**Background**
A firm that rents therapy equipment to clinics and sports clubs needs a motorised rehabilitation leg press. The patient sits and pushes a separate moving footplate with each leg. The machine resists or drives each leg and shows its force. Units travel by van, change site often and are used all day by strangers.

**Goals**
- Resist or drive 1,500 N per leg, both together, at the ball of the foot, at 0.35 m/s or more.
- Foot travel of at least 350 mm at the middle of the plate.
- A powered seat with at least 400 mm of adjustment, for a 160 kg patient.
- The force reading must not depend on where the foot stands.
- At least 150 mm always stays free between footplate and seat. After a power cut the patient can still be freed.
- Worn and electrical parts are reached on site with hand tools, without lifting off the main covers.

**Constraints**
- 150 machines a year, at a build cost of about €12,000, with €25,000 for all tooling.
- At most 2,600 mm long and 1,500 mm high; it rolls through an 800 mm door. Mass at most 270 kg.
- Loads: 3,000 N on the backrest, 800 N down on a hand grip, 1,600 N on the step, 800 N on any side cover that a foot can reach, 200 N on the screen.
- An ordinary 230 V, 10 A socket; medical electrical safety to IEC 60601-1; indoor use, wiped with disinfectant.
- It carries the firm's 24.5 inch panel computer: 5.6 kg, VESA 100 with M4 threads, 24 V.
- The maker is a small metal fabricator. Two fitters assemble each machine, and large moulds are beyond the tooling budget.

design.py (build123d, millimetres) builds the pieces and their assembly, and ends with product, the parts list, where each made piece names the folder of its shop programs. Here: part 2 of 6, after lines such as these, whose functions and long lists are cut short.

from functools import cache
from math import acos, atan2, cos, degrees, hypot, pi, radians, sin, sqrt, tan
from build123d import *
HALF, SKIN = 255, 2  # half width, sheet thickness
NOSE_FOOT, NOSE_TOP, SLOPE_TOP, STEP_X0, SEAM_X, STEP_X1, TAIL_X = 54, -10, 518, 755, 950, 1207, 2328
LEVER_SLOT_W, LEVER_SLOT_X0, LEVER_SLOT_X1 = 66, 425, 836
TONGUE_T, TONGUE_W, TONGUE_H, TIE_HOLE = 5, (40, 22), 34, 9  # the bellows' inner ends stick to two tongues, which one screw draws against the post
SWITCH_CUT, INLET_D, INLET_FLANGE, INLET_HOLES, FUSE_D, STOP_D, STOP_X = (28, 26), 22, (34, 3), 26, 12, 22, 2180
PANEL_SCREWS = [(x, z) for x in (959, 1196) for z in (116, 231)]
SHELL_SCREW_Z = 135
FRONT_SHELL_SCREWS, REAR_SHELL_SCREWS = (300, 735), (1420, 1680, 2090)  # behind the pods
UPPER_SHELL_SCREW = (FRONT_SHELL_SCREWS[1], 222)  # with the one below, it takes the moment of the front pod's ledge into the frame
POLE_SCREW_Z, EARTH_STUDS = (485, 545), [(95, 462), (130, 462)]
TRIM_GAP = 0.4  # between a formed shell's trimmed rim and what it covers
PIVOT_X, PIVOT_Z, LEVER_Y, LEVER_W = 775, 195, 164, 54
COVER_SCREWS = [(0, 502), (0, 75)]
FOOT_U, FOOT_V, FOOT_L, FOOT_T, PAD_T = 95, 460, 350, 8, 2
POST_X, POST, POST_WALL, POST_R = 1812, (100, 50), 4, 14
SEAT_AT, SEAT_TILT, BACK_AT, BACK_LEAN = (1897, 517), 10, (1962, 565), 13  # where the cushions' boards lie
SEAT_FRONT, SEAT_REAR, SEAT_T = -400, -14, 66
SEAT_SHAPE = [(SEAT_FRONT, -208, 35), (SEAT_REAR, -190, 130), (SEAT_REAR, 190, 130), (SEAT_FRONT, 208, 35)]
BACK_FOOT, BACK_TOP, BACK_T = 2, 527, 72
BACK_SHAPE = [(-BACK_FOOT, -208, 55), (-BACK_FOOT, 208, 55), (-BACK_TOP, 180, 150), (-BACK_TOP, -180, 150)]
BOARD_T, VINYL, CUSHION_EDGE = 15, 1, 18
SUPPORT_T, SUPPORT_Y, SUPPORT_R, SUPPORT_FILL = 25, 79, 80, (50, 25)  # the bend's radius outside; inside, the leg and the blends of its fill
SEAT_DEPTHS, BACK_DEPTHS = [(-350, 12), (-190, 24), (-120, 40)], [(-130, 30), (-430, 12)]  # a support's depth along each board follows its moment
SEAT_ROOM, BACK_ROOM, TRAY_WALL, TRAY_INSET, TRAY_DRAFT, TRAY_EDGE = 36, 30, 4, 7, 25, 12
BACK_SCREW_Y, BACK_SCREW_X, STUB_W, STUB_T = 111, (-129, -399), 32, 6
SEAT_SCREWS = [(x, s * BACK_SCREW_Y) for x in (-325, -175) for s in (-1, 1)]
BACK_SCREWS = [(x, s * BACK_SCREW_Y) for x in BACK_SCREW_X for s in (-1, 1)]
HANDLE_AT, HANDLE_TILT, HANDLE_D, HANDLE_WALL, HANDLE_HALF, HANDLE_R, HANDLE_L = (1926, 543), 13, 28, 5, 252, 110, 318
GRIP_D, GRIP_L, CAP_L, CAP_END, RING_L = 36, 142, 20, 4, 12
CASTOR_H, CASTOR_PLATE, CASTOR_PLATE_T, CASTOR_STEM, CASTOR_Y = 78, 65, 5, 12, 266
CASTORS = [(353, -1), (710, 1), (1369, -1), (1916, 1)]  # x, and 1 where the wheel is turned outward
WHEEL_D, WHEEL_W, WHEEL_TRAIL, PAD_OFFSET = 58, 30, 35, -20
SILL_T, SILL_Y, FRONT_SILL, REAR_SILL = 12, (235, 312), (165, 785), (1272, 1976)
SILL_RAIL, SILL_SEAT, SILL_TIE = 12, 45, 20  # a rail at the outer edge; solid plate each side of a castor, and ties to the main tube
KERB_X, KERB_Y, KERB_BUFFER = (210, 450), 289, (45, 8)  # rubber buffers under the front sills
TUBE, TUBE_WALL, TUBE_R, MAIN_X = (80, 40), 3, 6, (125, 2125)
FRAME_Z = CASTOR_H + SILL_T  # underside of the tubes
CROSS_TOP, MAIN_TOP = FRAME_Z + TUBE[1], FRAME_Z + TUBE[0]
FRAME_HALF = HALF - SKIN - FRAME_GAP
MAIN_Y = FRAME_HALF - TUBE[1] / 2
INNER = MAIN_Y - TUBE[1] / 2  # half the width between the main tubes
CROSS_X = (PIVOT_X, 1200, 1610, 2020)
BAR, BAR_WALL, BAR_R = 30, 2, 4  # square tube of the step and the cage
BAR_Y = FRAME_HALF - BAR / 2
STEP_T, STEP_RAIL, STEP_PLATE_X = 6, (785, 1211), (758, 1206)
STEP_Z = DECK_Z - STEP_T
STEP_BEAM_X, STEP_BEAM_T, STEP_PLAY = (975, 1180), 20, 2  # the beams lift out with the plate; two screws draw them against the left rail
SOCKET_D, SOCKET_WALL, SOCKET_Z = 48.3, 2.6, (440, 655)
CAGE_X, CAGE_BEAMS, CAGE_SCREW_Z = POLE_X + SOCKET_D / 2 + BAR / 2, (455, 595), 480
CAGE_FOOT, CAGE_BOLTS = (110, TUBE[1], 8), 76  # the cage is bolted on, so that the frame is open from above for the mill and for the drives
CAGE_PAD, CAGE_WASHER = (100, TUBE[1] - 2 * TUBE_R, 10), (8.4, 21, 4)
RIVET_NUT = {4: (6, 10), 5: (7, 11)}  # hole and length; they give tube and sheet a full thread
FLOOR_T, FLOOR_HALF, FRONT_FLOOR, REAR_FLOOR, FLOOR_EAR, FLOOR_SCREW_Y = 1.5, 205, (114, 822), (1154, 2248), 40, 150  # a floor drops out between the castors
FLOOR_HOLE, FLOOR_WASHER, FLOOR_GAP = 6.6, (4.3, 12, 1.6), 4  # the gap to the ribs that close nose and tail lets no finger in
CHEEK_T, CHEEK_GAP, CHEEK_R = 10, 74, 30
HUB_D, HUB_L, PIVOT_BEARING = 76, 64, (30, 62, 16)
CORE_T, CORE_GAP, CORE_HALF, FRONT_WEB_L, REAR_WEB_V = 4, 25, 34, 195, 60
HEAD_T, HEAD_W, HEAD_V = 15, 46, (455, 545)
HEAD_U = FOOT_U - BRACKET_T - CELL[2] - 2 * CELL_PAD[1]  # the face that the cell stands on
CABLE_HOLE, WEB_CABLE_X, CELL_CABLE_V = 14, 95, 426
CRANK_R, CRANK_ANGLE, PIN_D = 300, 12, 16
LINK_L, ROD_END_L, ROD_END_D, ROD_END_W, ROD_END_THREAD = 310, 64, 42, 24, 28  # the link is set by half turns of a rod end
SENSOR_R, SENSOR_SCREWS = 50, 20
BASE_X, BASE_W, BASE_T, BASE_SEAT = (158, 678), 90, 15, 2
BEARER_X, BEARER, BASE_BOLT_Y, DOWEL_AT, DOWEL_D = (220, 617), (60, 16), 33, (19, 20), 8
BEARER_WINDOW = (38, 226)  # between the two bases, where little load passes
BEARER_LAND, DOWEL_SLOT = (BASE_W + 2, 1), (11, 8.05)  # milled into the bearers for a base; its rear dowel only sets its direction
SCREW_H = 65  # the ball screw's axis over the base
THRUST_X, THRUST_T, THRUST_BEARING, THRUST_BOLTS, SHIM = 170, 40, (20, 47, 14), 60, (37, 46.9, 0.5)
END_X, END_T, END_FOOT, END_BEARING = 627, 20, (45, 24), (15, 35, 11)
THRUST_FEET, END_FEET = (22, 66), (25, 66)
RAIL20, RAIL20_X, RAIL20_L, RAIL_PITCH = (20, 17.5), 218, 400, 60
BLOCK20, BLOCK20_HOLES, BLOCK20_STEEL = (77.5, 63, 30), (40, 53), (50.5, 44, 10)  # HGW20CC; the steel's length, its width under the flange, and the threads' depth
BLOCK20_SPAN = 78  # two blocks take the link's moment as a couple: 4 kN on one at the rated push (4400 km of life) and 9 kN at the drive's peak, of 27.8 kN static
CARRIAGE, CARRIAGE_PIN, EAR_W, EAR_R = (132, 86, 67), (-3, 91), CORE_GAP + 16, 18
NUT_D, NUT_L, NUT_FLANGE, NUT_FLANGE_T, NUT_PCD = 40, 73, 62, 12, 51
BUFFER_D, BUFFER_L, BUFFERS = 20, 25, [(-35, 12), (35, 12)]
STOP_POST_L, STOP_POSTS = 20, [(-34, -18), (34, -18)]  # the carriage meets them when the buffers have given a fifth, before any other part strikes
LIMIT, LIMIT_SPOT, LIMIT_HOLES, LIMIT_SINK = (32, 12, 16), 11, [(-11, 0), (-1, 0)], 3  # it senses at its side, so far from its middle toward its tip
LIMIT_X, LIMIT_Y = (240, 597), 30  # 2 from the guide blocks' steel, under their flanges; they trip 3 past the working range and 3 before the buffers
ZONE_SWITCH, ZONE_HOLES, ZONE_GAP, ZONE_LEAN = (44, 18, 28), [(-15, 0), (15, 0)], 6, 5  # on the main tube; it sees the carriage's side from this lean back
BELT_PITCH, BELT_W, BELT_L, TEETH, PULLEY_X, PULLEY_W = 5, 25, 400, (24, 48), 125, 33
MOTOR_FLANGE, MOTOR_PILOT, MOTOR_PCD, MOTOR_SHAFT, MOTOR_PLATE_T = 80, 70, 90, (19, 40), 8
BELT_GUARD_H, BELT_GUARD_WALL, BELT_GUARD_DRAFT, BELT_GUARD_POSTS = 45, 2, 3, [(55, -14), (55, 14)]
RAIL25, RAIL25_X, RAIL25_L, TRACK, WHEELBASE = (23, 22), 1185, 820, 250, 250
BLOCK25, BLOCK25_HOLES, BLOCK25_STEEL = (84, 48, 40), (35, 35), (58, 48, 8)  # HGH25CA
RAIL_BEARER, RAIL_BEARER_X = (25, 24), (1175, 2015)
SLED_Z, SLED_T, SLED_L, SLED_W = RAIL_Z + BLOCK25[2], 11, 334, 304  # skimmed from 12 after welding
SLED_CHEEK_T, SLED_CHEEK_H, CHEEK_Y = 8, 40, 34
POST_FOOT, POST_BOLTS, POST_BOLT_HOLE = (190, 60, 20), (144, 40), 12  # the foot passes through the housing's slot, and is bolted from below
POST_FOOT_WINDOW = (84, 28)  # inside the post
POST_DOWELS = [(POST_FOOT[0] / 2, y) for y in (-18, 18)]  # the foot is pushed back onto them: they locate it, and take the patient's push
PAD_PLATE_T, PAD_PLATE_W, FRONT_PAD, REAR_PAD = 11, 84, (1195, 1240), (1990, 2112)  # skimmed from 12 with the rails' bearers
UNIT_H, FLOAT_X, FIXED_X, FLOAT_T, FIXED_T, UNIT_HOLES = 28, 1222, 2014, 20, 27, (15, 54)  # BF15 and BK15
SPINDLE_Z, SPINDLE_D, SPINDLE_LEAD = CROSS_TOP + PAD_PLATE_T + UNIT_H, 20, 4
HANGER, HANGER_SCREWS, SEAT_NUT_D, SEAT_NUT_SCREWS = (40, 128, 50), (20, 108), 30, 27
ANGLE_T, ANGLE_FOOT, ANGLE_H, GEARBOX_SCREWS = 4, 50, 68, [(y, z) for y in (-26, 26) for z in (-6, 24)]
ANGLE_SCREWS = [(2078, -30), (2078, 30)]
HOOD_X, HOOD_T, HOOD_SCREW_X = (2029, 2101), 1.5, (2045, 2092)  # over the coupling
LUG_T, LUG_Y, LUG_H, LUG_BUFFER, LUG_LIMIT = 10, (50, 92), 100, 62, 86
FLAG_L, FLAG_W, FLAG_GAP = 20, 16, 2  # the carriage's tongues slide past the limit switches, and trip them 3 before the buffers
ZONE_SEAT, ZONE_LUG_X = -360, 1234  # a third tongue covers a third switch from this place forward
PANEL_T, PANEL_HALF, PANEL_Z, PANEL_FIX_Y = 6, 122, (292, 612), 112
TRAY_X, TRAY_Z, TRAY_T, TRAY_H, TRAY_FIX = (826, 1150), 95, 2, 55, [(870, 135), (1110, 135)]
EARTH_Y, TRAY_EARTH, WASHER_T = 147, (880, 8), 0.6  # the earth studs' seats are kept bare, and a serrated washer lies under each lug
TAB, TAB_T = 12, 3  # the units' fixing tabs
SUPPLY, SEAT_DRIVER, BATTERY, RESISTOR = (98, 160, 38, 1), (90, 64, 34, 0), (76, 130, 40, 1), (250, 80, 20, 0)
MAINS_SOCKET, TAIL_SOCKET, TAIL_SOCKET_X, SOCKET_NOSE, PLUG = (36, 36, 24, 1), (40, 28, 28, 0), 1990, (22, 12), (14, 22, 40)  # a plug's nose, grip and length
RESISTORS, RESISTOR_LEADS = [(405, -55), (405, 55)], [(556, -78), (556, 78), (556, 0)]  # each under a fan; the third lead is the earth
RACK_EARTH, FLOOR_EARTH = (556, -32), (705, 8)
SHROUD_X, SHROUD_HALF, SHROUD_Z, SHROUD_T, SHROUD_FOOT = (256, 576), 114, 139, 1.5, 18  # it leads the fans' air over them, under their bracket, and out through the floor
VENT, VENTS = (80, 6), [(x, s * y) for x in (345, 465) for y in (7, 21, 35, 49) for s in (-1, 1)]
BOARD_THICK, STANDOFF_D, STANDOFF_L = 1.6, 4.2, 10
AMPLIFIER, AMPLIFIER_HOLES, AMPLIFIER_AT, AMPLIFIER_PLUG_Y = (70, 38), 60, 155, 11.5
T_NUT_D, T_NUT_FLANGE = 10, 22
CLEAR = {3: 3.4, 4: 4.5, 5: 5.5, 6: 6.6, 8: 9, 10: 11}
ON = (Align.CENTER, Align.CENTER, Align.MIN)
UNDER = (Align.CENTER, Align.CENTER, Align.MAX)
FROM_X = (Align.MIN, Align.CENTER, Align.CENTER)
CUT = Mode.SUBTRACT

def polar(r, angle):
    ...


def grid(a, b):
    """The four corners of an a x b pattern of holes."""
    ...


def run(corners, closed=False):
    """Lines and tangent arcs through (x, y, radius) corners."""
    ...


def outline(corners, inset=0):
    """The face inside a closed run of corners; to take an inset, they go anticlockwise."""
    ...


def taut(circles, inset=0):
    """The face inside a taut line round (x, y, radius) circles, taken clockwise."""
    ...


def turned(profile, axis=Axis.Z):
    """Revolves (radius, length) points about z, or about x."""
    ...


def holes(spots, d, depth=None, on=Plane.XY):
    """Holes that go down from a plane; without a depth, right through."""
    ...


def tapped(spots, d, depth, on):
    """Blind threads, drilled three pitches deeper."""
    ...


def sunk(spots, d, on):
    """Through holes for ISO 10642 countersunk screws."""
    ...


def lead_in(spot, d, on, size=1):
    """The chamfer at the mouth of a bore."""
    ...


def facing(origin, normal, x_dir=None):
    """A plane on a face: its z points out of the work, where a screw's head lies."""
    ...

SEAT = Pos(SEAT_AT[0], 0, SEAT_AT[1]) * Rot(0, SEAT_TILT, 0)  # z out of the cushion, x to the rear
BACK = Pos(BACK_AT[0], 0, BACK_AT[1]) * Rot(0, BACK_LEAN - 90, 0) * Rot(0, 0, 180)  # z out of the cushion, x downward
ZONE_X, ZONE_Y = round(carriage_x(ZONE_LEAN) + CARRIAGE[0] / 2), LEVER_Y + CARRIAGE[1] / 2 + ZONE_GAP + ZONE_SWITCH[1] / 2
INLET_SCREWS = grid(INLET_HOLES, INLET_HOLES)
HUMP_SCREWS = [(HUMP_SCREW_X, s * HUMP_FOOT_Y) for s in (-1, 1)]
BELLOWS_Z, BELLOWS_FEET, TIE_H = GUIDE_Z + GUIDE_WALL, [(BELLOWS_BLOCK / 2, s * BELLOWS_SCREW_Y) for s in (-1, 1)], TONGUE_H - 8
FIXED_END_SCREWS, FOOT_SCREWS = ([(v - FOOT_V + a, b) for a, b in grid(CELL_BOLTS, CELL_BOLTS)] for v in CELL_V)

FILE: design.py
# ================================================================ seat and backrest
def pad_body(shape, z0, z1, inset):
    with BuildPart() as body:
        with BuildSketch(Plane.XY.offset(z0)):
            add(outline(shape, inset))
        extrude(amount=z1 - z0)
        fillet(body.edges().group_by(Axis.Z)[-1], CUSHION_EDGE - inset)
    return body.part


def cushion_board(shape, screws):
    with BuildPart() as board:
        with BuildSketch():
            add(outline(shape, VINYL))
        extrude(amount=BOARD_T)
        holes(screws, T_NUT_D)
        holes(screws, T_NUT_FLANGE + 2, 3, Plane.XY.offset(BOARD_T))
    return board.part


def cushion_foam(shape, t):
    with BuildPart() as foam:
        add(pad_body(shape, BOARD_T, t - VINYL, VINYL))
    return foam.part


def cushion_cover(shape, t):
    with BuildPart() as cover:
        add(pad_body(shape, 0, t, 0))
        add(pad_body(shape, 0, t - VINYL, VINYL), mode=CUT)
    return cover.part


def make_seat_board():
    return cushion_board(SEAT_SHAPE, SEAT_SCREWS)


def make_seat_foam():
    return cushion_foam(SEAT_SHAPE, SEAT_T)


def make_seat_vinyl():
    return cushion_cover(SEAT_SHAPE, SEAT_T)


def make_back_board():
    return cushion_board(BACK_SHAPE, BACK_SCREWS)


def make_back_foam():
    return cushion_foam(BACK_SHAPE, BACK_T)


def make_back_vinyl():
    return cushion_cover(BACK_SHAPE, BACK_T)


def tray_body(shape, room, wall):
    """A tray's outer body, or the room in it; the open side is at z = 0."""
    with BuildPart() as body:
        with BuildSketch():
            add(outline(shape, TRAY_INSET + wall / cos(radians(TRAY_DRAFT))))
        extrude(amount=room + TRAY_WALL - wall, taper=TRAY_DRAFT)
        fillet(body.edges().group_by(Axis.Z)[-1], TRAY_EDGE - wall)
    return body.part


TRAY_NOTCH, TRAY_RECESS, BUSH_D, BUSH_FLANGE, BUSH_BORE, BUSH_FLOOR = SUPPORT_T + 3, (20, 1.5), 17, (19, 1), 14, 2
TRAY_HOLE, BUSH_L = BUSH_D + 0.4, TRAY_WALL - TRAY_RECESS[1]
TRAY_GAP = [(SEAT_REAR + 20, SUPPORT_Y + TRAY_NOTCH / 2, 8), (SEAT_DEPTHS[-1][0] - 28, SUPPORT_Y + TRAY_NOTCH / 2, 8)]
TRAY_OPENING = [*TRAY_GAP, *[(x, -y, r) for x, y, r in TRAY_GAP[::-1]]]  # for the supports and the post; open to the rear, so that the tray slides on from the front


def tray(shape, room, screws):
    with BuildPart() as shell:
        add(tray_body(shape, room, 0))
        add(tray_body(shape, room, TRAY_WALL), mode=CUT)
        split(bisect_by=Plane.XY.offset(TRIM_GAP))
        holes(screws, TRAY_HOLE)
        holes(screws, *TRAY_RECESS, Plane.XY.offset(room + TRAY_WALL))
    return shell.part


def make_seat_tray():
    with BuildPart() as shell:
        add(tray(SEAT_SHAPE, SEAT_ROOM, SEAT_SCREWS))
        with BuildSketch():
            add(outline(TRAY_OPENING))
        extrude(amount=2 * SEAT_ROOM, mode=CUT)
    return shell.part


def make_back_cover():
    with BuildPart() as shell:
        add(tray(BACK_SHAPE, BACK_ROOM, BACK_SCREWS))
        with Locations(*[(-BACK_FOOT, s * SUPPORT_Y) for s in (-1, 1)]):
            Box(3 * TRAY_NOTCH, TRAY_NOTCH, BACK_ROOM, align=ON, mode=CUT)
    return shell.part


def bush_profile(room):
    """From the face that stands on a stub."""
    neck = room + BUSH_L - STUB_T
    return [(BUSH_D / 2 - 0.3, 0), (BUSH_D / 2, 0.3), (BUSH_D / 2, neck), (BUSH_FLANGE[0] / 2, neck), (BUSH_FLANGE[0] / 2, neck + BUSH_FLANGE[1])]


def cushion_bush(room):
    """A cushion's screw lies deep in it and clamps it to a stub; only its flange holds the plastic."""
    profile = bush_profile(room)
    with BuildPart() as bush:
        turned([(CLEAR[8] / 2, 0), *profile, (BUSH_BORE / 2, profile[-1][1]), (BUSH_BORE / 2, BUSH_FLOOR), (CLEAR[8] / 2, BUSH_FLOOR)])
    return bush.part


def make_cover_bush():
    return cushion_bush(BACK_ROOM)


def make_tray_bush():
    return cushion_bush(SEAT_ROOM)


def side_point(place, x, z):
    p = (place * Pos(x, 0, z)).position
    return p.X, p.Z


SUPPORT_DEEP = SEAT_DEPTHS[-1][1]
SEAT_WAY, BACK_WAY = Vector(polar(1, -SEAT_TILT)), Vector(polar(1, 90 - BACK_LEAN))


def seat_corner(under, behind):
    """Where a line under the seat's board meets one behind the backrest's."""
    a, b = Vector(side_point(SEAT, 0, -under)), Vector(side_point(BACK, 0, -behind))
    p = a + SEAT_WAY * ((b - a).cross(BACK_WAY).Z / SEAT_WAY.cross(BACK_WAY).Z)
    return p.X, p.Y


def make_back_support():
    """One plate under the seat and up behind the backrest; the handle lies in a saddle in its bend.

    3000 N on the backrest's middle gives 58 MPa at the arm's weld, and 108 at the foot of the back leg, where no weld lies; the drives' peak gives 243 there.
    """
    seat, back = ([(*side_point(place, x, -deep), 100) for x, deep in depths] for place, depths in ((SEAT, SEAT_DEPTHS), (BACK, BACK_DEPTHS)))
    leg, blend = SUPPORT_FILL
    fill = [Vector(seat_corner(0, 0)) + way * leg for way in (BACK_WAY, -SEAT_WAY)]
    with BuildPart() as plate:
        with BuildSketch():
            add(outline([(*side_point(SEAT, SEAT_DEPTHS[0][0], 0), 2), (*seat[0][:2], 6), *seat[1:], (*seat_corner(SUPPORT_DEEP, BACK_ROOM), SUPPORT_R),
                         back[0], (*back[1][:2], 6), (*side_point(BACK, BACK_DEPTHS[-1][0], 0), 2), *[(p.X, p.Y, blend) for p in fill]]))
            with Locations(HANDLE_AT):
                Circle(HANDLE_D / 2, mode=CUT)
        extrude(amount=SUPPORT_T)
    return plate.part


def make_handle():
    with BuildPart() as tube:
        with BuildSketch(Plane.YZ.offset(-HANDLE_L)):
            with Locations((-HANDLE_HALF, 0)):
                Circle(HANDLE_D / 2)
                Circle(HANDLE_D / 2 - HANDLE_WALL, mode=CUT)
        sweep(path=Wire(run([(-HANDLE_L, -HANDLE_HALF, 0), (0, -HANDLE_HALF, HANDLE_R), (0, HANDLE_HALF, HANDLE_R), (-HANDLE_L, HANDLE_HALF, 0)])))
    return tube.part


def make_grip():
    with BuildPart() as grip:
        Cylinder(GRIP_D / 2, GRIP_L, align=ON)
        Hole(HANDLE_D / 2)
    return grip.part


GRIP_BORE = HANDLE_D + 0.1
CAP_PROFILE = [(GRIP_D / 2, 0), (GRIP_D / 2, CAP_L - 2), (GRIP_D / 2 - 2, CAP_L)]
RING_PROFILE = [(GRIP_D / 2 - 1, 0), (GRIP_D / 2, 1), (GRIP_D / 2, RING_L)]


def make_grip_cap():
    with BuildPart() as cap:
        turned([(0, CAP_L - CAP_END), (GRIP_BORE / 2, CAP_L - CAP_END), (GRIP_BORE / 2, 0.5), (GRIP_BORE / 2 + 0.5, 0), *CAP_PROFILE, (0, CAP_L)])
    return cap.part


def make_grip_ring():
    with BuildPart() as ring:
        turned([(GRIP_BORE / 2, 0.5), (GRIP_BORE / 2 + 0.5, 0), *RING_PROFILE, (GRIP_BORE / 2, RING_L)])
    return ring.part


POST_Z = SLED_Z + SLED_T + POST_FOOT[2]
POST_TOP = SEAT_AT[1] - (POST_X - SEAT_AT[0]) * tan(radians(SEAT_TILT)) - 1  # just under the seat's board
ARM, ARM_WALL, ARM_R, ARM_L = (70, 30), 4, 8, SUPPORT_Y - SUPPORT_T / 2 - POST[1] / 2
ARM_X = (POST_X - SEAT_AT[0] + SUPPORT_DEEP / 2 * sin(radians(SEAT_TILT))) / cos(radians(SEAT_TILT))


def make_seat_post():
    with BuildPart() as post:
        with BuildSketch(Plane.XY.offset(POST_Z)):
            RectangleRounded(*POST, POST_R)
            RectangleRounded(POST[0] - 2 * POST_WALL, POST[1] - 2 * POST_WALL, POST_R - POST_WALL, mode=CUT)
        extrude(amount=POST_TOP)
        split(bisect_by=Plane(Pos(0, 0, POST_TOP) * Rot(0, SEAT_TILT, 0)), keep=Keep.BOTTOM)
        holes([(0, BELLOWS_Z + TIE_H)], TIE_HOLE, on=Plane.YZ)
    return post.part


def make_seat_arm():
    with BuildPart() as arm:
        box_tube(*ARM, ARM_WALL, ARM_R, ARM_L)
    return arm.part


def make_post_foot():
    """Its two notches bear on the carriage's dowels."""
    with BuildPart() as foot:
        with BuildSketch():
            RectangleRounded(*POST_FOOT[:2], 4)
            RectangleRounded(*POST_FOOT_WINDOW, 10, mode=CUT)
            with Locations(*POST_DOWELS):
                add(outline([(0, DOWEL_D / sqrt(2), 0), (-DOWEL_D / sqrt(2), 0, 1.5), (0, -DOWEL_D / sqrt(2), 0)]), mode=CUT)
        extrude(amount=POST_FOOT[2])
        holes(grid(*POST_BOLTS), 10)
    return foot.part


# ================================================================ bought: levelling castors, the wheel toward +y
CASTOR_NECK, CASTOR_BELLY, THUMB_Z, THUMB_T, CASTOR_BORE = CASTOR_H - CASTOR_PLATE_T - 4, 18, 50, 9, 54


def make_castor_plate():
    with BuildPart() as plate:
        with BuildSketch(Plane.XY.offset(CASTOR_H)):
            RegularPolygon(CASTOR_PLATE / 2, 6, major_radius=False)
        extrude(amount=-CASTOR_PLATE_T)
        with Locations((0, 0, CASTOR_NECK)):
            Cylinder(29, CASTOR_H - CASTOR_NECK, align=ON)
            Cylinder(CASTOR_STEM / 2, CASTOR_H + SILL_T - CASTOR_NECK, align=ON)
            Cylinder(6, 8, align=UNDER)
    return plate.part


def make_castor_body():
    with BuildPart() as body:
        with BuildSketch(Plane.XY.offset(CASTOR_BELLY)):
            add(taut([(0, PAD_OFFSET, 36), (0, WHEEL_TRAIL - 8, 27)]))
        extrude(amount=CASTOR_NECK - CASTOR_BELLY)
        with BuildSketch(Plane.YZ):
            add(outline([(-56, CASTOR_BELLY, 4), (WHEEL_TRAIL + 13, CASTOR_BELLY - 2, 12), (WHEEL_TRAIL + 13, 45, 20), (30, CASTOR_NECK, 3), (-33, CASTOR_NECK, 3), (-56, 45, 20)]))
        extrude(amount=40, both=True, mode=Mode.INTERSECT)
        with Locations(Pos(0, WHEEL_TRAIL, WHEEL_D / 2) * Rot(0, 90, 0)):
            Cylinder(WHEEL_D / 2 + 1, WHEEL_W + 2, mode=CUT)
            Cylinder(4, 58)
        with Locations((0, PAD_OFFSET, 0)):
            Cylinder(CASTOR_BORE / 2 - 2, THUMB_Z + THUMB_T + 1, align=ON, mode=CUT)
        with Locations((0, PAD_OFFSET - 25, THUMB_Z - 9)):
            Box(80, 40, THUMB_T + 10, align=ON, mode=CUT)
        holes([(0, 0)], 12, 8, Plane.XY.offset(CASTOR_NECK))
    return body.part


def make_castor_wheel():
    with BuildPart() as wheel:
        Cylinder(WHEEL_D / 2, WHEEL_W)
        fillet(wheel.edges().filter_by(GeomType.CIRCLE), 4)
        Hole(4.05)
    return wheel.part


def make_castor_thumbwheel():
    with BuildPart() as wheel:
        with BuildSketch(Plane.XY.offset(THUMB_Z)):
            Circle(CASTOR_BORE / 2 - 2.5)
            with PolarLocations(CASTOR_BORE / 2 - 1, 10):
                Circle(4, mode=CUT)
            Circle(6, mode=CUT)
        extrude(amount=THUMB_T)
    return wheel.part


def make_castor_foot():
    with BuildPart() as foot:
        r, top = CASTOR_BORE / 2 - 3, THUMB_Z + THUMB_T + 1
        turned([(0, 14), (r - 2, 14), (r, 16), (r, THUMB_Z), (6, THUMB_Z), (6, top), (0, top)])
    return foot.part


# ================================================================ bought: fittings in the covers, the panel's face at z = 0
SWITCH_TABS, INLET_TABS, TAB_L = grid(16, 14), [(-7, 0), (0, 0), (7, 0)], 8
SWITCH_DEEP, INLET_DEEP, FUSE_BODY, FUSE_SIDE_Z = 20, 22, (10, 12, 32), -22
BOOT_WALL, BOOT_HOLE, BOOT_GRIP = 1.5, 5, 0.94  # a boot's bore is 6% under its fitting's size


def snap_in(cut, bezel, deep, tabs):
    """Bezel, body and the two barbs that catch behind the panel."""
    Box(*bezel, 3, align=ON)
    Box(cut[0] - 0.4, cut[1] - 0.4, deep, align=UNDER)
    with BuildSketch(Plane.XZ) as barbs:
        w = cut[0] / 2
        Polygon((-w - 0.5, -SKIN), (-w + 0.4, -SKIN - 7), (w - 0.4, -SKIN - 7), (w + 0.5, -SKIN), align=None)
    extrude(barbs.sketch, amount=4, both=True)
    blade_tabs(tabs, deep)


def blade_tabs(spots, deep):
    with Locations(*[(x, y, -deep) for x, y in spots]):
        Box(0.8, 6.3, TAB_L, align=UNDER)


def make_mains_switch():
    with BuildPart() as switch:
        snap_in(SWITCH_CUT, (34, 32), SWITCH_DEEP, SWITCH_TABS)
        with BuildSketch(Plane.YZ):
            Polygon((-12, 3), (12, 3), (12, 4), (0, 4.5), (-12, 9), align=None)
        extrude(amount=12, both=True)
    return switch.part


def make_mains_inlet():
    """A round locking inlet of shell size 20, with three shrouded pins."""
    width, t = INLET_FLANGE
    with BuildPart() as inlet:
        with BuildSketch():
            RectangleRounded(width, width, 4)
        extrude(amount=t)
        holes(INLET_SCREWS, CLEAR[3])
        turned([(0, -INLET_DEEP), (INLET_D / 2, -INLET_DEEP), (INLET_D / 2, 13), (INLET_D / 2 - 1, 14), (0, 14)])
        holes([(0, 0)], INLET_D - 5, 16, Plane.XY.offset(14))
        with Locations(*[(*polar(4.5, a), -2) for a in (90, 210, 330)]):
            Cylinder(1.25, 11, align=ON)
        blade_tabs(INLET_TABS, INLET_DEEP)
    return inlet.part


def make_fuse_holder():
    d, neck, end = FUSE_BODY
    with BuildPart() as holder:
        turned([(0, 11), (7, 11), (8, 10), (8, 3), (9.5, 3), (9.5, 0), (FUSE_D / 2, 0), (FUSE_D / 2, -neck), (d / 2, -neck), (d / 2, -end), (0, -end)])
        with Locations((0, 0, 11)):
            Box(10, 1.5, 2, align=UNDER, mode=CUT)
    return holder.part


def boot(body, start, end, leads):
    """Soft, and stretched over a fitting's body and its terminals"""
    with BuildPart() as cap:
        extrude(Plane.XY.offset(-start) * offset(body, BOOT_WALL, mode=Mode.PRIVATE), amount=start - end - BOOT_WALL)
        extrude(Plane.XY.offset(-start) * body.scale(BOOT_GRIP), amount=start - end, mode=CUT)
        holes(leads, BOOT_HOLE, 2 * BOOT_WALL, Plane.XY.offset(-end))
    return cap.part


def make_switch_boot():
    return boot(Rectangle(SWITCH_CUT[0] - 0.4, SWITCH_CUT[1] - 0.4), 10, SWITCH_DEEP + TAB_L + 6, SWITCH_TABS)


def make_inlet_boot():
    return boot(Circle(INLET_D / 2), 8, INLET_DEEP + TAB_L + 6, INLET_TABS)


def make_fuse_boot():
    d, neck, end = FUSE_BODY
    sleeve = boot(Circle(d / 2), neck, end + 6, [(0, 0)])
    with BuildPart() as cap:
        add(sleeve)
        holes([(0, 0)], BOOT_HOLE, d / 2, facing((-d / 2 - BOOT_WALL, 0, FUSE_SIDE_Z), (-1, 0, 0)))
    return cap.part


def make_stop_body():
    with BuildPart() as body:
        turned([(5, 10), (14, 10), (15, 9), (15, 0), (STOP_D / 2, 0), (STOP_D / 2, -16), (9.5, -16), (9.5, -48), (0, -48), (0, -8), (5, -8)])
    return body.part


def make_stop_button():
    with BuildPart() as button:
        turned([(0, 34), (18, 33), (20.5, 31), (20.5, 28), (13.5, 25), (13.5, 10), (5, 10), (5, -2), (0, -2)])
    return button.part


def make_release_knob():
    with BuildPart() as knob:
        turned([(0, 13), (12, 13), (12, 10), (5, 10), (5, -2), (0, -2)])
        with Locations((0, 0, 13)):
            Box(7, 22, 12, align=ON)
    return knob.part


# ================================================================ frame: steel, welded in a jig, then coated
def box_tube(w, h, wall, r, length, on=Plane.XY):
    with BuildSketch(on) as section:
        RectangleRounded(w, h, r)
        RectangleRounded(w - 2 * wall, h - 2 * wall, r - wall, mode=CUT)
    extrude(section.sketch, amount=length)


def main_tube_nuts(hand):
    """The rivet nuts in its sides: (x, z from the tube's middle, thread, +1 or -1 for the wall)."""
    mid = FRAME_Z + TUBE[0] / 2
    return [*[(x, SHELL_SCREW_Z - mid, 5, hand) for x in FRONT_SHELL_SCREWS + REAR_SHELL_SCREWS],
            *[(x, z - mid, 4, hand) for x, z in PANEL_SCREWS if z < MAIN_TOP], *[(x, z - mid, 5, -hand) for x, z in TRAY_FIX]]


def tab_screws(unit, at=(0, 0)):
    reach = unit[unit[3]] / 2 + TAB / 2
    return [(at[0] + s * reach * (1 - unit[3]), at[1] + s * reach * unit[3]) for s in (-1, 1)]


EAR_X = (MAIN_X[0] + 18, MAIN_X[1] - 18)  # where the floors' ears are screwed to the main tubes
CAGE_FOOT_HOLES, TAIL_SOCKET_SCREWS = [(s * CAGE_BOLTS / 2, 0) for s in (-1, 1)], tab_screws(TAIL_SOCKET, (TAIL_SOCKET_X, 0))


def main_tube_top(hand):
    """The holes in its top, for the tips of the cage's bolts and for rivet nuts: (spots, diameter)."""
    zone = [(ZONE_X + x, hand * (ZONE_Y - MAIN_Y)) for x, _ in ZONE_HOLES]
    return [([(CAGE_X + x, y) for x, y in CAGE_FOOT_HOLES], CLEAR[10]), (zone + TAIL_SOCKET_SCREWS * (hand < 0), RIVET_NUT[4][0])]


def main_tube(hand):
    with BuildPart() as tube:
        box_tube(TUBE[1], TUBE[0], TUBE_WALL, TUBE_R, MAIN_X[1] - MAIN_X[0], Plane.YZ.offset(MAIN_X[0]))
        for x, z, d, wall in main_tube_nuts(hand):
            holes([(0, 0)], RIVET_NUT[d][0], 2 * TUBE_WALL, facing((x, wall * TUBE[1] / 2, z), (0, wall, 0)))
        holes([(x, 0) for x in EAR_X], RIVET_NUT[4][0], 2 * TUBE_WALL, facing((0, 0, -TUBE[0] / 2), (0, 0, -1)))
        for spots, d in main_tube_top(hand):
            holes(spots, d, 2 * TUBE_WALL, Plane.XY.offset(TUBE[0] / 2))
    return tube.part


def make_left_main_tube():
    return main_tube(-1)


def make_right_main_tube():
    return main_tube(1)


CROSS_TUBE_SCREWS = [(0, INNER + s * FLOOR_SCREW_Y) for s in (-1, 1)]


def make_cross_tube():
    with BuildPart() as tube:
        box_tube(*TUBE, TUBE_WALL, TUBE_R, 2 * INNER)
        holes(CROSS_TUBE_SCREWS, RIVET_NUT[4][0], 2 * TUBE_WALL, Plane.XZ.offset(TUBE[1] / 2))
    return tube.part


FRONT_FLOOR_SCREWS, REAR_FLOOR_SCREWS = ([(x, s * y) for x, y in [(ear, MAIN_Y), *[(x, FLOOR_SCREW_Y) for x in tubes]] for s in (-1, 1)]
                                         for ear, tubes in zip(EAR_X, (CROSS_X[:1], CROSS_X[1:])))


def floor(span, end, screws):
    """Closes the underside, so that no hand reaches a belt, a screw or a terminal; its outer end spans the whole housing."""
    ear = abs(screws[0][0] - end) + FLOOR_EAR / 2
    with BuildPart() as sheet:
        with BuildSketch():
            with Locations((sum(span) / 2, 0)):
                RectangleRounded(span[1] - span[0], 2 * FLOOR_HALF, 4)
            with Locations((end + (ear if end == span[0] else -ear) / 2, 0)):
                RectangleRounded(ear, 2 * FRAME_HALF - 2, 4)
        extrude(amount=FLOOR_T)
        holes(screws, FLOOR_HOLE)
    return sheet.part


RESISTOR_SCREWS = [p for at in RESISTORS for p in tab_screws(RESISTOR, at)]
SHROUD_SCREWS = [(x, s * (SHROUD_HALF + SHROUD_FOOT - 7)) for x in (SHROUD_X[0] + 30, SHROUD_X[1] - 30) for s in (-1, 1)]


def make_front_floor():
    with BuildPart() as sheet:
        add(floor(FRONT_FLOOR, FRONT_FLOOR[0], FRONT_FLOOR_SCREWS))
        holes(SHROUD_SCREWS, RIVET_NUT[4][0])
        holes([FLOOR_EARTH], RIVET_NUT[5][0])
        with BuildSketch():
            with Locations(*VENTS):
                SlotOverall(*VENT)
        extrude(amount=FLOOR_T, mode=CUT)
    return sheet.part


def make_rear_floor():
    return floor(REAR_FLOOR, REAR_FLOOR[1], REAR_FLOOR_SCREWS)


BEARER_BOLTS = [(0, s * LEVER_Y + y) for s in (-1, 1) for y in (-BASE_BOLT_Y, BASE_BOLT_Y)]
BEARER_DOWELS = [(DOWEL_AT[0], s * LEVER_Y + DOWEL_AT[1]) for s in (-1, 1)]

def make_drive_bearer():
    """The lands are at z = 0."""
    with BuildPart() as bar:
        with Locations((0, 0, BEARER_LAND[1])):
            Box(BEARER[0], 2 * INNER, BEARER[1], align=UNDER)
        with Locations((0, -LEVER_Y), (0, LEVER_Y)):
            Box(BEARER[0], *BEARER_LAND, align=ON, mode=CUT)
        with BuildSketch():
            RectangleRounded(*BEARER_WINDOW, 12)
        extrude(amount=BEARER[1], both=True, mode=CUT)
        holes(BEARER_BOLTS, 10)
        holes(BEARER_DOWELS, DOWEL_D)
    return bar.part


def sill(span, ties):
    """A comb: its teeth are welded under the main tube."""
    stems = [x for x, _ in CASTORS if span[0] < x < span[1]]
    teeth = [*[(x, 2 * SILL_SEAT) for x in stems], *[(x, SILL_TIE) for x in ties]]
    with BuildPart() as plate:
        with BuildSketch() as comb:
            with Locations((sum(span) / 2, SILL_Y[1] - SILL_RAIL / 2)):
                RectangleRounded(span[1] - span[0], SILL_RAIL, 4)
            for x, width in teeth:
                with Locations((x, SILL_Y[0])):
                    Rectangle(width, SILL_Y[1] - SILL_Y[0] - SILL_RAIL, align=(Align.CENTER, Align.MIN))
            fillet([v for v in comb.vertices() if abs(v.Y - SILL_Y[1] + SILL_RAIL) < 0.01 and span[0] + 5 < v.X < span[1] - 5], 8)
        extrude(amount=SILL_T)
        holes([(x, CASTOR_Y) for x in stems], CASTOR_STEM)
    return plate.part


def make_front_sill():
    return sill(FRONT_SILL, KERB_X)


def make_rear_sill():
    return sill(REAR_SILL, [])


def make_kerb_buffer():
    with BuildPart() as buffer:
        d, t = KERB_BUFFER
        Cone(0.42 * d, d / 2, t, align=UNDER)
    return buffer.part


SENSOR_HOLES = [(x * SENSOR_SCREWS / 2, -SENSOR_R) for x in (-1, 1)]


def make_pivot_cheek():
    foot, half = CROSS_TOP - PIVOT_Z, TUBE[0] / 2 - TUBE_R
    with BuildPart() as cheek:
        with BuildSketch():
            add(outline([(-half, foot, 0), (half, foot, 0), (half, CHEEK_R, CHEEK_R), (-half, CHEEK_R, CHEEK_R)]))
        extrude(amount=CHEEK_T)
        holes([(0, 0)], PIVOT_BEARING[0])
        holes(SENSOR_HOLES, CLEAR[3])
    return cheek.part


def rail_holes(start, length):
    return [(x, 0) for x in range(start + 20, start + length, RAIL_PITCH)]


RAIL_THREAD = 14


def make_rail_bearer():
    with BuildPart() as bar:
        with Locations((sum(RAIL_BEARER_X) / 2, 0)):
            Box(RAIL_BEARER_X[1] - RAIL_BEARER_X[0], *RAIL_BEARER, align=UNDER)
        tapped(rail_holes(RAIL25_X, RAIL25_L), 6, RAIL_THREAD, Plane.XY)
    return bar.part


FLOAT_SCREWS = [(FLOAT_X, s * UNIT_HOLES[1] / 2) for s in (-1, 1)]
FIXED_SCREWS = [(FIXED_X + x, y) for x, y in grid(*UNIT_HOLES)]
SUPPORT_DOWELS = [(FIXED_X + (FIXED_T + DOWEL_D) / 2, y) for y in (-18, 18)]  # behind the fixed support: they take the patient's push
PAD_EDGES, HOOD_THREAD = [facing((0, s * PAD_PLATE_W / 2, PAD_PLATE_T / 2), (0, s, 0)) for s in (-1, 1)], 8


def screw_pad(span, m5, m6):
    with BuildPart() as pad:
        with BuildSketch():
            with Locations((sum(span) / 2, 0)):
                RectangleRounded(span[1] - span[0], PAD_PLATE_W, 4)
        extrude(amount=PAD_PLATE_T)
        holes(m5, 5)
        if m6:
            holes(m6, 6)
            holes(SUPPORT_DOWELS, DOWEL_D)
            for edge in PAD_EDGES:
                tapped([(x, 0) for x in HOOD_SCREW_X], 4, HOOD_THREAD, edge)
    return pad.part


def make_front_screw_pad():
    return screw_pad(FRONT_PAD, FLOAT_SCREWS, [])


def make_rear_screw_pad():
    return screw_pad(REAR_PAD, FIXED_SCREWS, ANGLE_SCREWS)


SLED_MID = SLED_Z + SLED_T / 2
LUG_BUFFER_STUD, LUG_LIMIT_SCREWS = [(LUG_BUFFER, SLED_MID)], [(LUG_LIMIT, SLED_MID + LIMIT_SPOT - x) for x, _ in LIMIT_HOLES]


def make_stop_lug():
    with BuildPart() as lug:
        with BuildSketch():
            add(outline([(LUG_Y[0], CROSS_TOP, 0), (LUG_Y[1], CROSS_TOP, 0), (LUG_Y[1], CROSS_TOP + LUG_H, 6), (LUG_Y[0], CROSS_TOP + LUG_H, 6)]))
        extrude(amount=LUG_T)
        holes(LUG_BUFFER_STUD, 6)
        holes(LUG_LIMIT_SCREWS, 3)
    return lug.part


def bar(length, nuts):
    """Square tube along z, with holes in its +x wall for (z, thread) rivet nuts."""
    with BuildPart() as tube:
        box_tube(BAR, BAR, BAR_WALL, BAR_R, length)
        for z, d in nuts:
            holes([(0, z)], RIVET_NUT[d][0], 2 * BAR_WALL, Plane.YZ.offset(BAR / 2))
    return tube.part


BETWEEN_BARS = 2 * BAR_Y - BAR
STEP_UPRIGHT = (STEP_Z - BAR - MAIN_TOP, [(PANEL_SCREWS[1][1] - MAIN_TOP, 4)])
SIDE_UPRIGHT = (UPPER_SHELL_SCREW[1] + BAR / 2 - MAIN_TOP, [(UPPER_SHELL_SCREW[1] - MAIN_TOP, 5)])
STEP_RAIL_HOLES, STEP_KEYHOLE, STEP_THREAD = [(0, x - STEP_RAIL[0]) for x in STEP_BEAM_X], 12, 18
CAGE_Z = MAIN_TOP + CAGE_PAD[2] + CAGE_FOOT[2]
CAGE_UPRIGHT = (CAGE_BEAMS[1] + BAR / 2 - CAGE_Z, [(CAGE_SCREW_Z - CAGE_Z, 5)])
CAGE_BEAM = (BETWEEN_BARS, [(BETWEEN_BARS / 2 + y, 5) for y in (-PANEL_FIX_Y, PANEL_FIX_Y, EARTH_Y)])


def make_step_upright():
    return bar(*STEP_UPRIGHT)


def make_side_upright():
    return bar(*SIDE_UPRIGHT)


def make_step_rail():
    """A screw's head passes through its outer wall, and bears on the inner one."""
    with BuildPart() as tube:
        box_tube(BAR, BAR, BAR_WALL, BAR_R, STEP_RAIL[1] - STEP_RAIL[0])
        holes(STEP_RAIL_HOLES, CLEAR[6], on=Plane.YZ)
        holes(STEP_RAIL_HOLES, STEP_KEYHOLE, BAR / 2, Plane.YZ.offset(BAR / 2))
    return tube.part


def make_step_beam():
    with BuildPart() as beam:
        Box(STEP_BEAM_T, BAR, BETWEEN_BARS - STEP_PLAY, align=UNDER)
        tapped([(0, 0)], 6, STEP_THREAD, Plane.XY)
    return beam.part


def make_cage_pad():
    """Welded on the main tube; it gives the cage's bolts a solid thread."""
    with BuildPart() as pad:
        with BuildSketch():
            RectangleRounded(*CAGE_PAD[:2], 4)
        extrude(amount=CAGE_PAD[2])
        holes(CAGE_FOOT_HOLES, 8)
    return pad.part


def make_cage_foot():
    with BuildPart() as foot:
        with BuildSketch():
            RectangleRounded(*CAGE_FOOT[:2], 4)
        extrude(amount=CAGE_FOOT[2])
        holes(CAGE_FOOT_HOLES, CLEAR[10])  # for M8 with a thick washer: the play takes up both weldments' errors
    return foot.part


def make_cage_upright():
    return bar(*CAGE_UPRIGHT)


def make_cage_beam():
    return bar(*CAGE_BEAM)


def make_pole_socket():
    with BuildPart() as tube:
        Cylinder(SOCKET_D / 2, SOCKET_Z[1] - SOCKET_Z[0], align=ON)
        Hole(SOCKET_D / 2 - SOCKET_WALL)
        holes([(0, z - SOCKET_Z[0]) for z in POLE_SCREW_Z], CLEAR[5], SOCKET_D / 2, Plane.XZ.offset(SOCKET_D / 2))
    return tube.part


def make_step_plate():
    with BuildPart() as plate:
        with BuildSketch():
            with Locations((sum(STEP_PLATE_X) / 2, 0)):
                RectangleRounded(STEP_PLATE_X[1] - STEP_PLATE_X[0], 2 * FRAME_HALF, 3)
            with Locations(*[(STEP_X0, s * LEVER_Y) for s in (-1, 1)]):
                RectangleRounded(2 * (LEVER_SLOT_X1 - STEP_X0), LEVER_SLOT_W, 5, mode=CUT)
        extrude(amount=STEP_T)
        holes(HUMP_SCREWS, CLEAR[5])
    return plate.part


# ================================================================ lever cores and pivots
CRANK = (-CRANK_R * sin(radians(CRANK_ANGLE)), CRANK_R * cos(radians(CRANK_ANGLE)))
CORE_TOP, CORE_LOBE, CORE_WAIST = (-22, HEAD_V[1] - 3), (-100, 268), 236
HUB_SEAT, HUB_FIT = HUB_L / 2 - PIVOT_BEARING[2], (PIVOT_BEARING[1] - 0.02) / 2  # N7: the outer rings turn
HUB_OUTSIDE = [(HUB_D / 2 - 1, -HUB_L / 2), (HUB_D / 2, 1 - HUB_L / 2), (HUB_D / 2, HUB_L / 2 - 1), (HUB_D / 2 - 1, HUB_L / 2)]
HUB_BORE = [(HUB_FIT + 1, HUB_L / 2), (HUB_FIT, HUB_L / 2 - 1), (HUB_FIT, HUB_SEAT), (PIVOT_BEARING[1] / 2 - 3, HUB_SEAT)]


def make_lever_hub():
    with BuildPart() as hub:
        turned([*HUB_OUTSIDE, *HUB_BORE, *[(r, -z) for r, z in HUB_BORE[::-1]]])
    return hub.part


def make_lever_cheek():
    back = HEAD_U - HEAD_T
    with BuildPart() as cheek:
        with BuildSketch():
            add(outline([(-CORE_HALF, 22, 0), (CORE_HALF, 22, 0), (CORE_HALF, HEAD_V[0], 0), (back, HEAD_V[0], 0), (back, CORE_TOP[1], 0),
                         (*CORE_TOP, 10), (*CORE_LOBE, 28), (-CORE_HALF, CORE_WAIST, 30)]))
            Circle(HUB_D / 2, mode=CUT)
        extrude(amount=CORE_T)
        holes([CRANK], PIN_D)
        holes(COVER_SCREWS, COVER_POST_D + 0.2)
    return cheek.part


AMPLIFIER_SCREWS = [(AMPLIFIER_AT + s * AMPLIFIER_HOLES / 2, 0) for s in (-1, 1)]


def web(length, standoffs, cable_x):
    with BuildPart() as plate:
        with BuildSketch():
            Rectangle(length, CORE_GAP, align=FROM_X[:2])
        extrude(amount=CORE_T)
        if standoffs:
            holes(standoffs, STANDOFF_D)
        holes([(cable_x, 0)], CABLE_HOLE)
    return plate.part


def make_lever_front_web():
    return web(FRONT_WEB_L, AMPLIFIER_SCREWS, WEB_CABLE_X)


def make_lever_rear_web():
    """Runs up to the head and is welded to it: the core is a closed box there, which takes the twist of an off-centre foot."""
    return web(HEAD_V[0] - REAR_WEB_V, [], CELL_CABLE_V - REAR_WEB_V)


def make_lever_head():
    with BuildPart() as head:
        with BuildSketch():
            with Locations((sum(HEAD_V) / 2 - FOOT_V, 0)):
                RectangleRounded(HEAD_V[1] - HEAD_V[0], HEAD_W, 3)
        extrude(amount=HEAD_T)
        holes(FIXED_END_SCREWS, 8)
    return head.part


COVER_POST_D, COVER_POST_L, COVER_POST_THREAD = 12, LEVER_W - 2 * SKIN, 10


def make_cover_post():
    r, h = COVER_POST_D / 2, COVER_POST_L / 2
    with BuildPart() as post:
        turned([(0, -h), (r - 0.5, -h), (r, 0.5 - h), (r, h - 0.5), (r - 0.5, h), (0, h)])
        for s in (-1, 1):
            tapped([(0, 0)], 4, COVER_POST_THREAD, facing((0, 0, s * h), (0, 0, s)))
    return post.part


def sleeve(outside, bore, length):
    with BuildPart() as ring:
        turned([(bore / 2 + 0.5, 0), (outside / 2, 0), (outside / 2, length), (bore / 2 + 0.5, length), (bore / 2, length - 0.5), (bore / 2, 0.5)])
    return ring.part


INNER_SPACER = (38, PIVOT_BEARING[0] + 0.2, 2 * HUB_SEAT)
SIDE_SPACER = (38, PIVOT_BEARING[0] + 0.2, (CHEEK_GAP - HUB_L) / 2)  # faced to suit the welded cheeks


def make_bearing_spacer():
    return sleeve(*INNER_SPACER)


def make_side_spacer():
    return sleeve(*SIDE_SPACER)


SHAFT_GRIP, SHAFT_THREAD, SHAFT_HEAD, SHAFT_FLATS = CHEEK_GAP + 2 * CHEEK_T, (25, 1.5), (40, 6), 36
SHAFT_R, SHAFT_TIP = (PIVOT_BEARING[0] - 0.02) / 2, SHAFT_GRIP + 13  # g6 in the bearings' standing rings
SHAFT_PROFILE = [(SHAFT_THREAD[0] / 2 - 1.2, SHAFT_TIP), (SHAFT_THREAD[0] / 2, SHAFT_TIP - 1.2), (SHAFT_THREAD[0] / 2, SHAFT_GRIP - 6), (SHAFT_R - 1, SHAFT_GRIP - 6),
                 (SHAFT_R, SHAFT_GRIP - 7), (SHAFT_R, 0), (SHAFT_HEAD[0] / 2, 0), (SHAFT_HEAD[0] / 2, -SHAFT_HEAD[1])]


def make_pivot_shaft():
    with BuildPart() as shaft:
        turned([(0, SHAFT_TIP), *SHAFT_PROFILE, (0, -SHAFT_HEAD[1])])
        Box(SHAFT_HEAD[0], SHAFT_FLATS, 2 * SHAFT_TIP, mode=Mode.INTERSECT)
    return shaft.part


PIN_HEAD, PIN_GROOVE, PIN_R = (22, 3), (12, 1.4), (PIN_D - 0.04) / 2
LEVER_PIN_GRIP, CARRIAGE_PIN_GRIP = CORE_GAP + 2 * CORE_T + 0.3, EAR_W + 0.3


def pin_profile(grip):
    tip = grip + PIN_GROOVE[1] + 3
    return [(PIN_R - 1, tip), (PIN_R, tip - 1), (PIN_R, 0), (PIN_HEAD[0] / 2, 0), (PIN_HEAD[0] / 2, -PIN_HEAD[1])]


def link_pin(grip):
    profile = pin_profile(grip)
    with BuildPart() as pin:
        turned([(0, profile[0][1]), *profile, (0, -PIN_HEAD[1])])
        with BuildSketch(Plane.XY.offset(grip)):
            Circle(PIN_D)
            Circle(PIN_GROOVE[0] / 2, mode=CUT)
        extrude(amount=PIN_GROOVE[1], mode=CUT)
    return pin.part


def make_lever_pin():
    return link_pin(LEVER_PIN_GRIP)


def make_carriage_pin():
    return link_pin(CARRIAGE_PIN_GRIP)


ROD_D, ROD_L, ROD_THREAD_L = 20, LINK_L - 2 * (ROD_END_L - 24), 42
ROD_PROFILE = [(PIN_D / 2 - 1.5, ROD_L / 2), (PIN_D / 2, ROD_L / 2 - 1.5), (PIN_D / 2, ROD_L / 2 - ROD_THREAD_L), (ROD_D / 2, ROD_L / 2 - ROD_THREAD_L - 2)]


def make_link_rod():
    with BuildPart() as rod:
        turned([(0, ROD_L / 2), *ROD_PROFILE, *[(r, -z) for r, z in ROD_PROFILE[::-1]], (0, -ROD_L / 2)])
    return rod.part


# ================================================================ lever drives; the blocks' z is the ball screw's axis
THRUST_FOOT_SCREWS = [(THRUST_X + THRUST_T / 2 + x, y) for x, y in grid(*THRUST_FEET)]
END_FOOT_SCREWS = [(END_X + END_FOOT[0] / 2 + x, y) for x, y in grid(*END_FEET)]
BASE_BOLTS = [(x, s * BASE_BOLT_Y) for x in BEARER_X for s in (-1, 1)]
BASE_DOWELS = [(x + s * DOWEL_AT[0], s * DOWEL_AT[1]) for x, s in zip(BEARER_X, (1, -1))]
LIMIT_WAYS = list(zip(LIMIT_X, (-1, 1)))  # where a limit switch senses, and the way that its tip points
BASE_LIMIT_SCREWS = [(x + way * (a - LIMIT_SPOT), s * LIMIT_Y) for x, way in LIMIT_WAYS for a, _ in LIMIT_HOLES for s in (-1, 1)]  # on both sides: one base serves left and right
BASE_SEATS = [(THRUST_X, THRUST_T + 0.1), (END_X, END_FOOT[0] + 0.1)]


def make_drive_base():
    with BuildPart() as base:
        with Locations((sum(BASE_X) / 2, 0)):
            Box(BASE_X[1] - BASE_X[0], BASE_W, BASE_T, align=UNDER)
        for x, w in BASE_SEATS:
            with Locations((x, 0)):
                Box(w, BASE_W, 2 * BASE_SEAT, align=FROM_X, mode=CUT)
        holes(rail_holes(RAIL20_X, RAIL20_L), 5)
        holes(BASE_LIMIT_SCREWS, 3)
        holes(BASE_BOLTS, CLEAR[10])
        holes(BASE_DOWELS[:1], DOWEL_D)
        with BuildSketch():
            with Locations(BASE_DOWELS[1]):
                SlotOverall(*DOWEL_SLOT)
        extrude(amount=-BASE_T, mode=CUT)
        sunk([(x, -y) for x, y in THRUST_FOOT_SCREWS + END_FOOT_SCREWS], 8, facing((0, 0, -BASE_T), (0, 0, -1)))
    return base.part


BLOCK_FOOT, BLOCK_THREAD, BUFFER_THREAD = -SCREW_H - BASE_SEAT, 15, 11
THRUST_SHAPE, END_SHAPE = ([(-BASE_W / 2, BLOCK_FOOT, 0), (BASE_W / 2, BLOCK_FOOT, 0), (BASE_W / 2, top, 8), (-BASE_W / 2, top, 8)] for top in (BASE_W / 2, 28))
THRUST_THROAT, END_THROAT, END_BORE_L = 40, 30, 14
THRUST_BORE_L = 2 * THRUST_BEARING[2] + SHIM[2]  # the shim is chosen so that the motor plate clamps the outer rings


def make_thrust_block():
    front, rear = facing((0, 0, 0), (0, 0, -1)), Plane.XY.offset(THRUST_T)
    with BuildPart() as block:
        with BuildSketch():
            add(outline(THRUST_SHAPE))
        extrude(amount=THRUST_T)
        holes([(0, 0)], THRUST_THROAT)
        holes([(0, 0)], THRUST_BEARING[1], THRUST_BORE_L, front)
        lead_in((0, 0), THRUST_BEARING[1], front, 0.5)
        tapped(grid(THRUST_BOLTS, THRUST_BOLTS), 8, BLOCK_THREAD, front)
        tapped(BUFFERS, 6, BUFFER_THREAD, rear)
        tapped(STOP_POSTS, 8, BUFFER_THREAD, rear)
        tapped([(y, x - THRUST_X) for x, y in THRUST_FOOT_SCREWS], 8, BLOCK_THREAD, Plane.XZ.offset(-BLOCK_FOOT))
    return block.part


def make_end_block():
    """The drive's peak of 7 kN on the stop posts, 49 over the foot, pulls 4.5 kN in each front screw."""
    front = facing((0, 0, 0), (0, 0, -1))
    with BuildPart() as block:
        with BuildSketch():
            add(outline(END_SHAPE))
        extrude(amount=END_T)
        with Locations((0, BLOCK_FOOT + END_FOOT[1] / 2)):
            Box(BASE_W, END_FOOT[1], END_FOOT[0], align=ON)
        holes([(0, 0)], END_THROAT)
        holes([(0, 0)], END_BEARING[1], END_BORE_L, front)
        lead_in((0, 0), END_BEARING[1], front, 0.5)
        tapped([(a, -b) for a, b in BUFFERS], 6, BUFFER_THREAD, front)
        tapped([(a, -b) for a, b in STOP_POSTS], 8, BUFFER_THREAD, front)
        tapped([(y, x - END_X) for x, y in END_FOOT_SCREWS], 8, BLOCK_THREAD, Plane.XZ.offset(-BLOCK_FOOT))
    return block.part


PITCH_D = [n * BELT_PITCH / pi for n in TEETH]
PULLEY_D = [d - 1.14 for d in PITCH_D]
BELT_SLACK = BELT_L - pi * sum(PITCH_D) / 2
CENTRES = round((BELT_SLACK + sqrt(BELT_SLACK ** 2 - 2 * (PITCH_D[1] - PITCH_D[0]) ** 2)) / 4, 1)
MOTOR_SCREWS = [polar(MOTOR_PCD / 2, a) for a in (45, 135, 225, 315)]
TENSION = 3  # the slots' travel


def make_motor_plate():
    """Caps the thrust bearings and carries the motor, which slides to tension the belt."""
    with BuildPart() as plate:
        with BuildSketch():
            with Locations((CENTRES / 2 + 2, 0)):
                RectangleRounded(CENTRES + BASE_W + 4, BASE_W, 8)
            Circle(THRUST_THROAT / 2, mode=CUT)
            with Locations((CENTRES, 0)):
                SlotCenterToCenter(TENSION, MOTOR_PILOT + 0.4, mode=CUT)
                with Locations(*MOTOR_SCREWS):
                    SlotCenterToCenter(TENSION, CLEAR[6], mode=CUT)
        extrude(amount=MOTOR_PLATE_T)
        sunk(grid(THRUST_BOLTS, THRUST_BOLTS), 8, Plane.XY.offset(MOTOR_PLATE_T))
        holes(BELT_GUARD_POSTS, 4)
    return plate.part


def belt_guard_body(grow):
    with BuildPart() as body:
        with BuildSketch():
            with Locations((CENTRES / 2, 0)):
                RectangleRounded(CENTRES + BASE_W - 3 + 2 * grow, BASE_W - 3 + 2 * grow, 14 + grow)
        extrude(amount=BELT_GUARD_H + grow, taper=BELT_GUARD_DRAFT)
        fillet(body.edges().group_by(Axis.Z)[-1], 5 + grow)
    return body.part


def make_belt_guard():
    with BuildPart() as guard:
        add(belt_guard_body(BELT_GUARD_WALL))
        add(belt_guard_body(0), mode=CUT)
        split(bisect_by=Plane.XY.offset(TRIM_GAP))
        holes(BELT_GUARD_POSTS, CLEAR[4], on=Plane.XY.offset(BELT_GUARD_H))
    return guard.part


CARRIAGE_AXIS = SCREW_H - BLOCK20[2]
NUT_SCREWS = [polar(NUT_PCD / 2, a) for a in (45, 90, 135, 225, 270, 315)]
NUT_THREAD, NUT_SEAT_L, CARRIAGE_THROAT = 11, NUT_L + 3, 32
BLOCK20_X = [s * BLOCK20_SPAN / 2 for s in (-1, 1)]
CARRIAGE_SCREWS = [(x + a, b) for x in BLOCK20_X for a, b in grid(*BLOCK20_HOLES)]
EAR_SHAPE = [(CARRIAGE_PIN[0] - EAR_R, CARRIAGE[2], 0), (CARRIAGE_PIN[0] + EAR_R, CARRIAGE[2], 0),
             (CARRIAGE_PIN[0] + EAR_R, CARRIAGE_PIN[1] + EAR_R, 10), (CARRIAGE_PIN[0] - EAR_R, CARRIAGE_PIN[1] + EAR_R, 10)]


def make_nut_carriage():
    """Stands on two guide blocks at z = 0, holds the ball nut, and carries the link between its ears."""
    front = facing((-CARRIAGE[0] / 2, 0, CARRIAGE_AXIS), (-1, 0, 0))
    with BuildPart() as block:
        Box(*CARRIAGE, align=ON)
        with BuildSketch(Plane.XZ):
            add(outline(EAR_SHAPE))
        extrude(amount=EAR_W / 2, both=True)
        with Locations((0, 0, CARRIAGE[2])):
            Box(2 * CARRIAGE[0], CORE_GAP, CARRIAGE[2], align=ON, mode=CUT)
        holes([CARRIAGE_PIN], PIN_D, on=Plane.XZ)
        holes([(0, 0)], CARRIAGE_THROAT, on=front)
        holes([(0, 0)], NUT_D, NUT_SEAT_L, front)
        lead_in((0, 0), NUT_D, front, 0.5)
        tapped(NUT_SCREWS, 6, NUT_THREAD, front)
        holes(CARRIAGE_SCREWS, CLEAR[6])
    return block.part


# ================================================================ seat carriage and seat frame
GUIDES = grid(WHEELBASE, TRACK)
GUIDE_SCREWS = [(x + a, y + b) for x, y in GUIDES for a, b in grid(*BLOCK25_HOLES)]
FLAG_Y = LUG_LIMIT + LIMIT[1] / 2 + FLAG_GAP + FLAG_W / 2
ZONE_FLAG_Y, ZONE_FLAG_X = (FLAG_W - SLED_W) / 2, ZONE_LUG_X + LIMIT[2] / 2 - ZONE_SEAT - POST_X


def make_seat_carriage():
    with BuildPart() as plate:
        with BuildSketch():
            RectangleRounded(SLED_L, SLED_W, 10)
            with Locations((0, FLAG_Y)):
                RectangleRounded(SLED_L + 2 * FLAG_L, FLAG_W, 3)
            with Locations((ZONE_FLAG_X, ZONE_FLAG_Y)):
                RectangleRounded(-ZONE_FLAG_X, FLAG_W, 3, align=FROM_X[:2])
            with Locations((0, -SLED_W / 2), (0, SLED_W / 2)):
                RectangleRounded(SLED_L - 180, SLED_W - 130, 30, mode=CUT)
        extrude(amount=SLED_T)
        holes(GUIDE_SCREWS, CLEAR[6])
        holes(grid(*HANGER_SCREWS), CLEAR[8])
        holes(grid(*POST_BOLTS), POST_BOLT_HOLE)
        holes(POST_DOWELS, DOWEL_D)
    return plate.part


def make_post_cheek():
    """Stiffens the carriage beside the post's foot, which it doesn't touch."""
    foot, half = SLED_Z + SLED_T, SLED_L / 2 - 8
    with BuildPart() as cheek:
        with BuildSketch():
            add(outline([(-half, foot, 0), (half, foot, 0), (half, foot + 14, 4), (POST_FOOT[0] / 2, foot + SLED_CHEEK_H, 20),
                         (-POST_FOOT[0] / 2, foot + SLED_CHEEK_H, 20), (-half, foot + 14, 4)]))
        extrude(amount=SLED_CHEEK_T)
    return cheek.part


HANGER_TOP, HANGER_THREAD, SEAT_NUT_THREAD = SLED_Z - SPINDLE_Z, 16, 12
HANGER_SHAPE = [(-HANGER[1] / 2, HANGER_TOP, 0), (-HANGER[1] / 2, HANGER_TOP - HANGER[2], 12), (HANGER[1] / 2, HANGER_TOP - HANGER[2], 12), (HANGER[1] / 2, HANGER_TOP, 0)]


def make_nut_hanger():
    front = facing((0, 0, 0), (0, 0, -1))
    with BuildPart() as block:
        with BuildSketch():
            add(outline(HANGER_SHAPE))
        extrude(amount=HANGER[0])
        holes([(0, 0)], SEAT_NUT_D)
        lead_in((0, 0), SEAT_NUT_D, front, 0.5)
        tapped(grid(SEAT_NUT_SCREWS, SEAT_NUT_SCREWS), 5, SEAT_NUT_THREAD, front)
        tapped(grid(*HANGER_SCREWS[::-1]), 8, HANGER_THREAD, facing((0, HANGER_TOP, HANGER[0] / 2), (0, 1, 0)))
    return block.part


GEARBOX_X, PAD_TOP, GEARBOX_PILOT = REAR_PAD[1], CROSS_TOP + PAD_PLATE_T, 20
ANGLE_LINE = [(GEARBOX_X, PAD_TOP + ANGLE_H, 0), (GEARBOX_X, PAD_TOP, 2 * ANGLE_T + 1), (GEARBOX_X - ANGLE_FOOT, PAD_TOP, 0)]
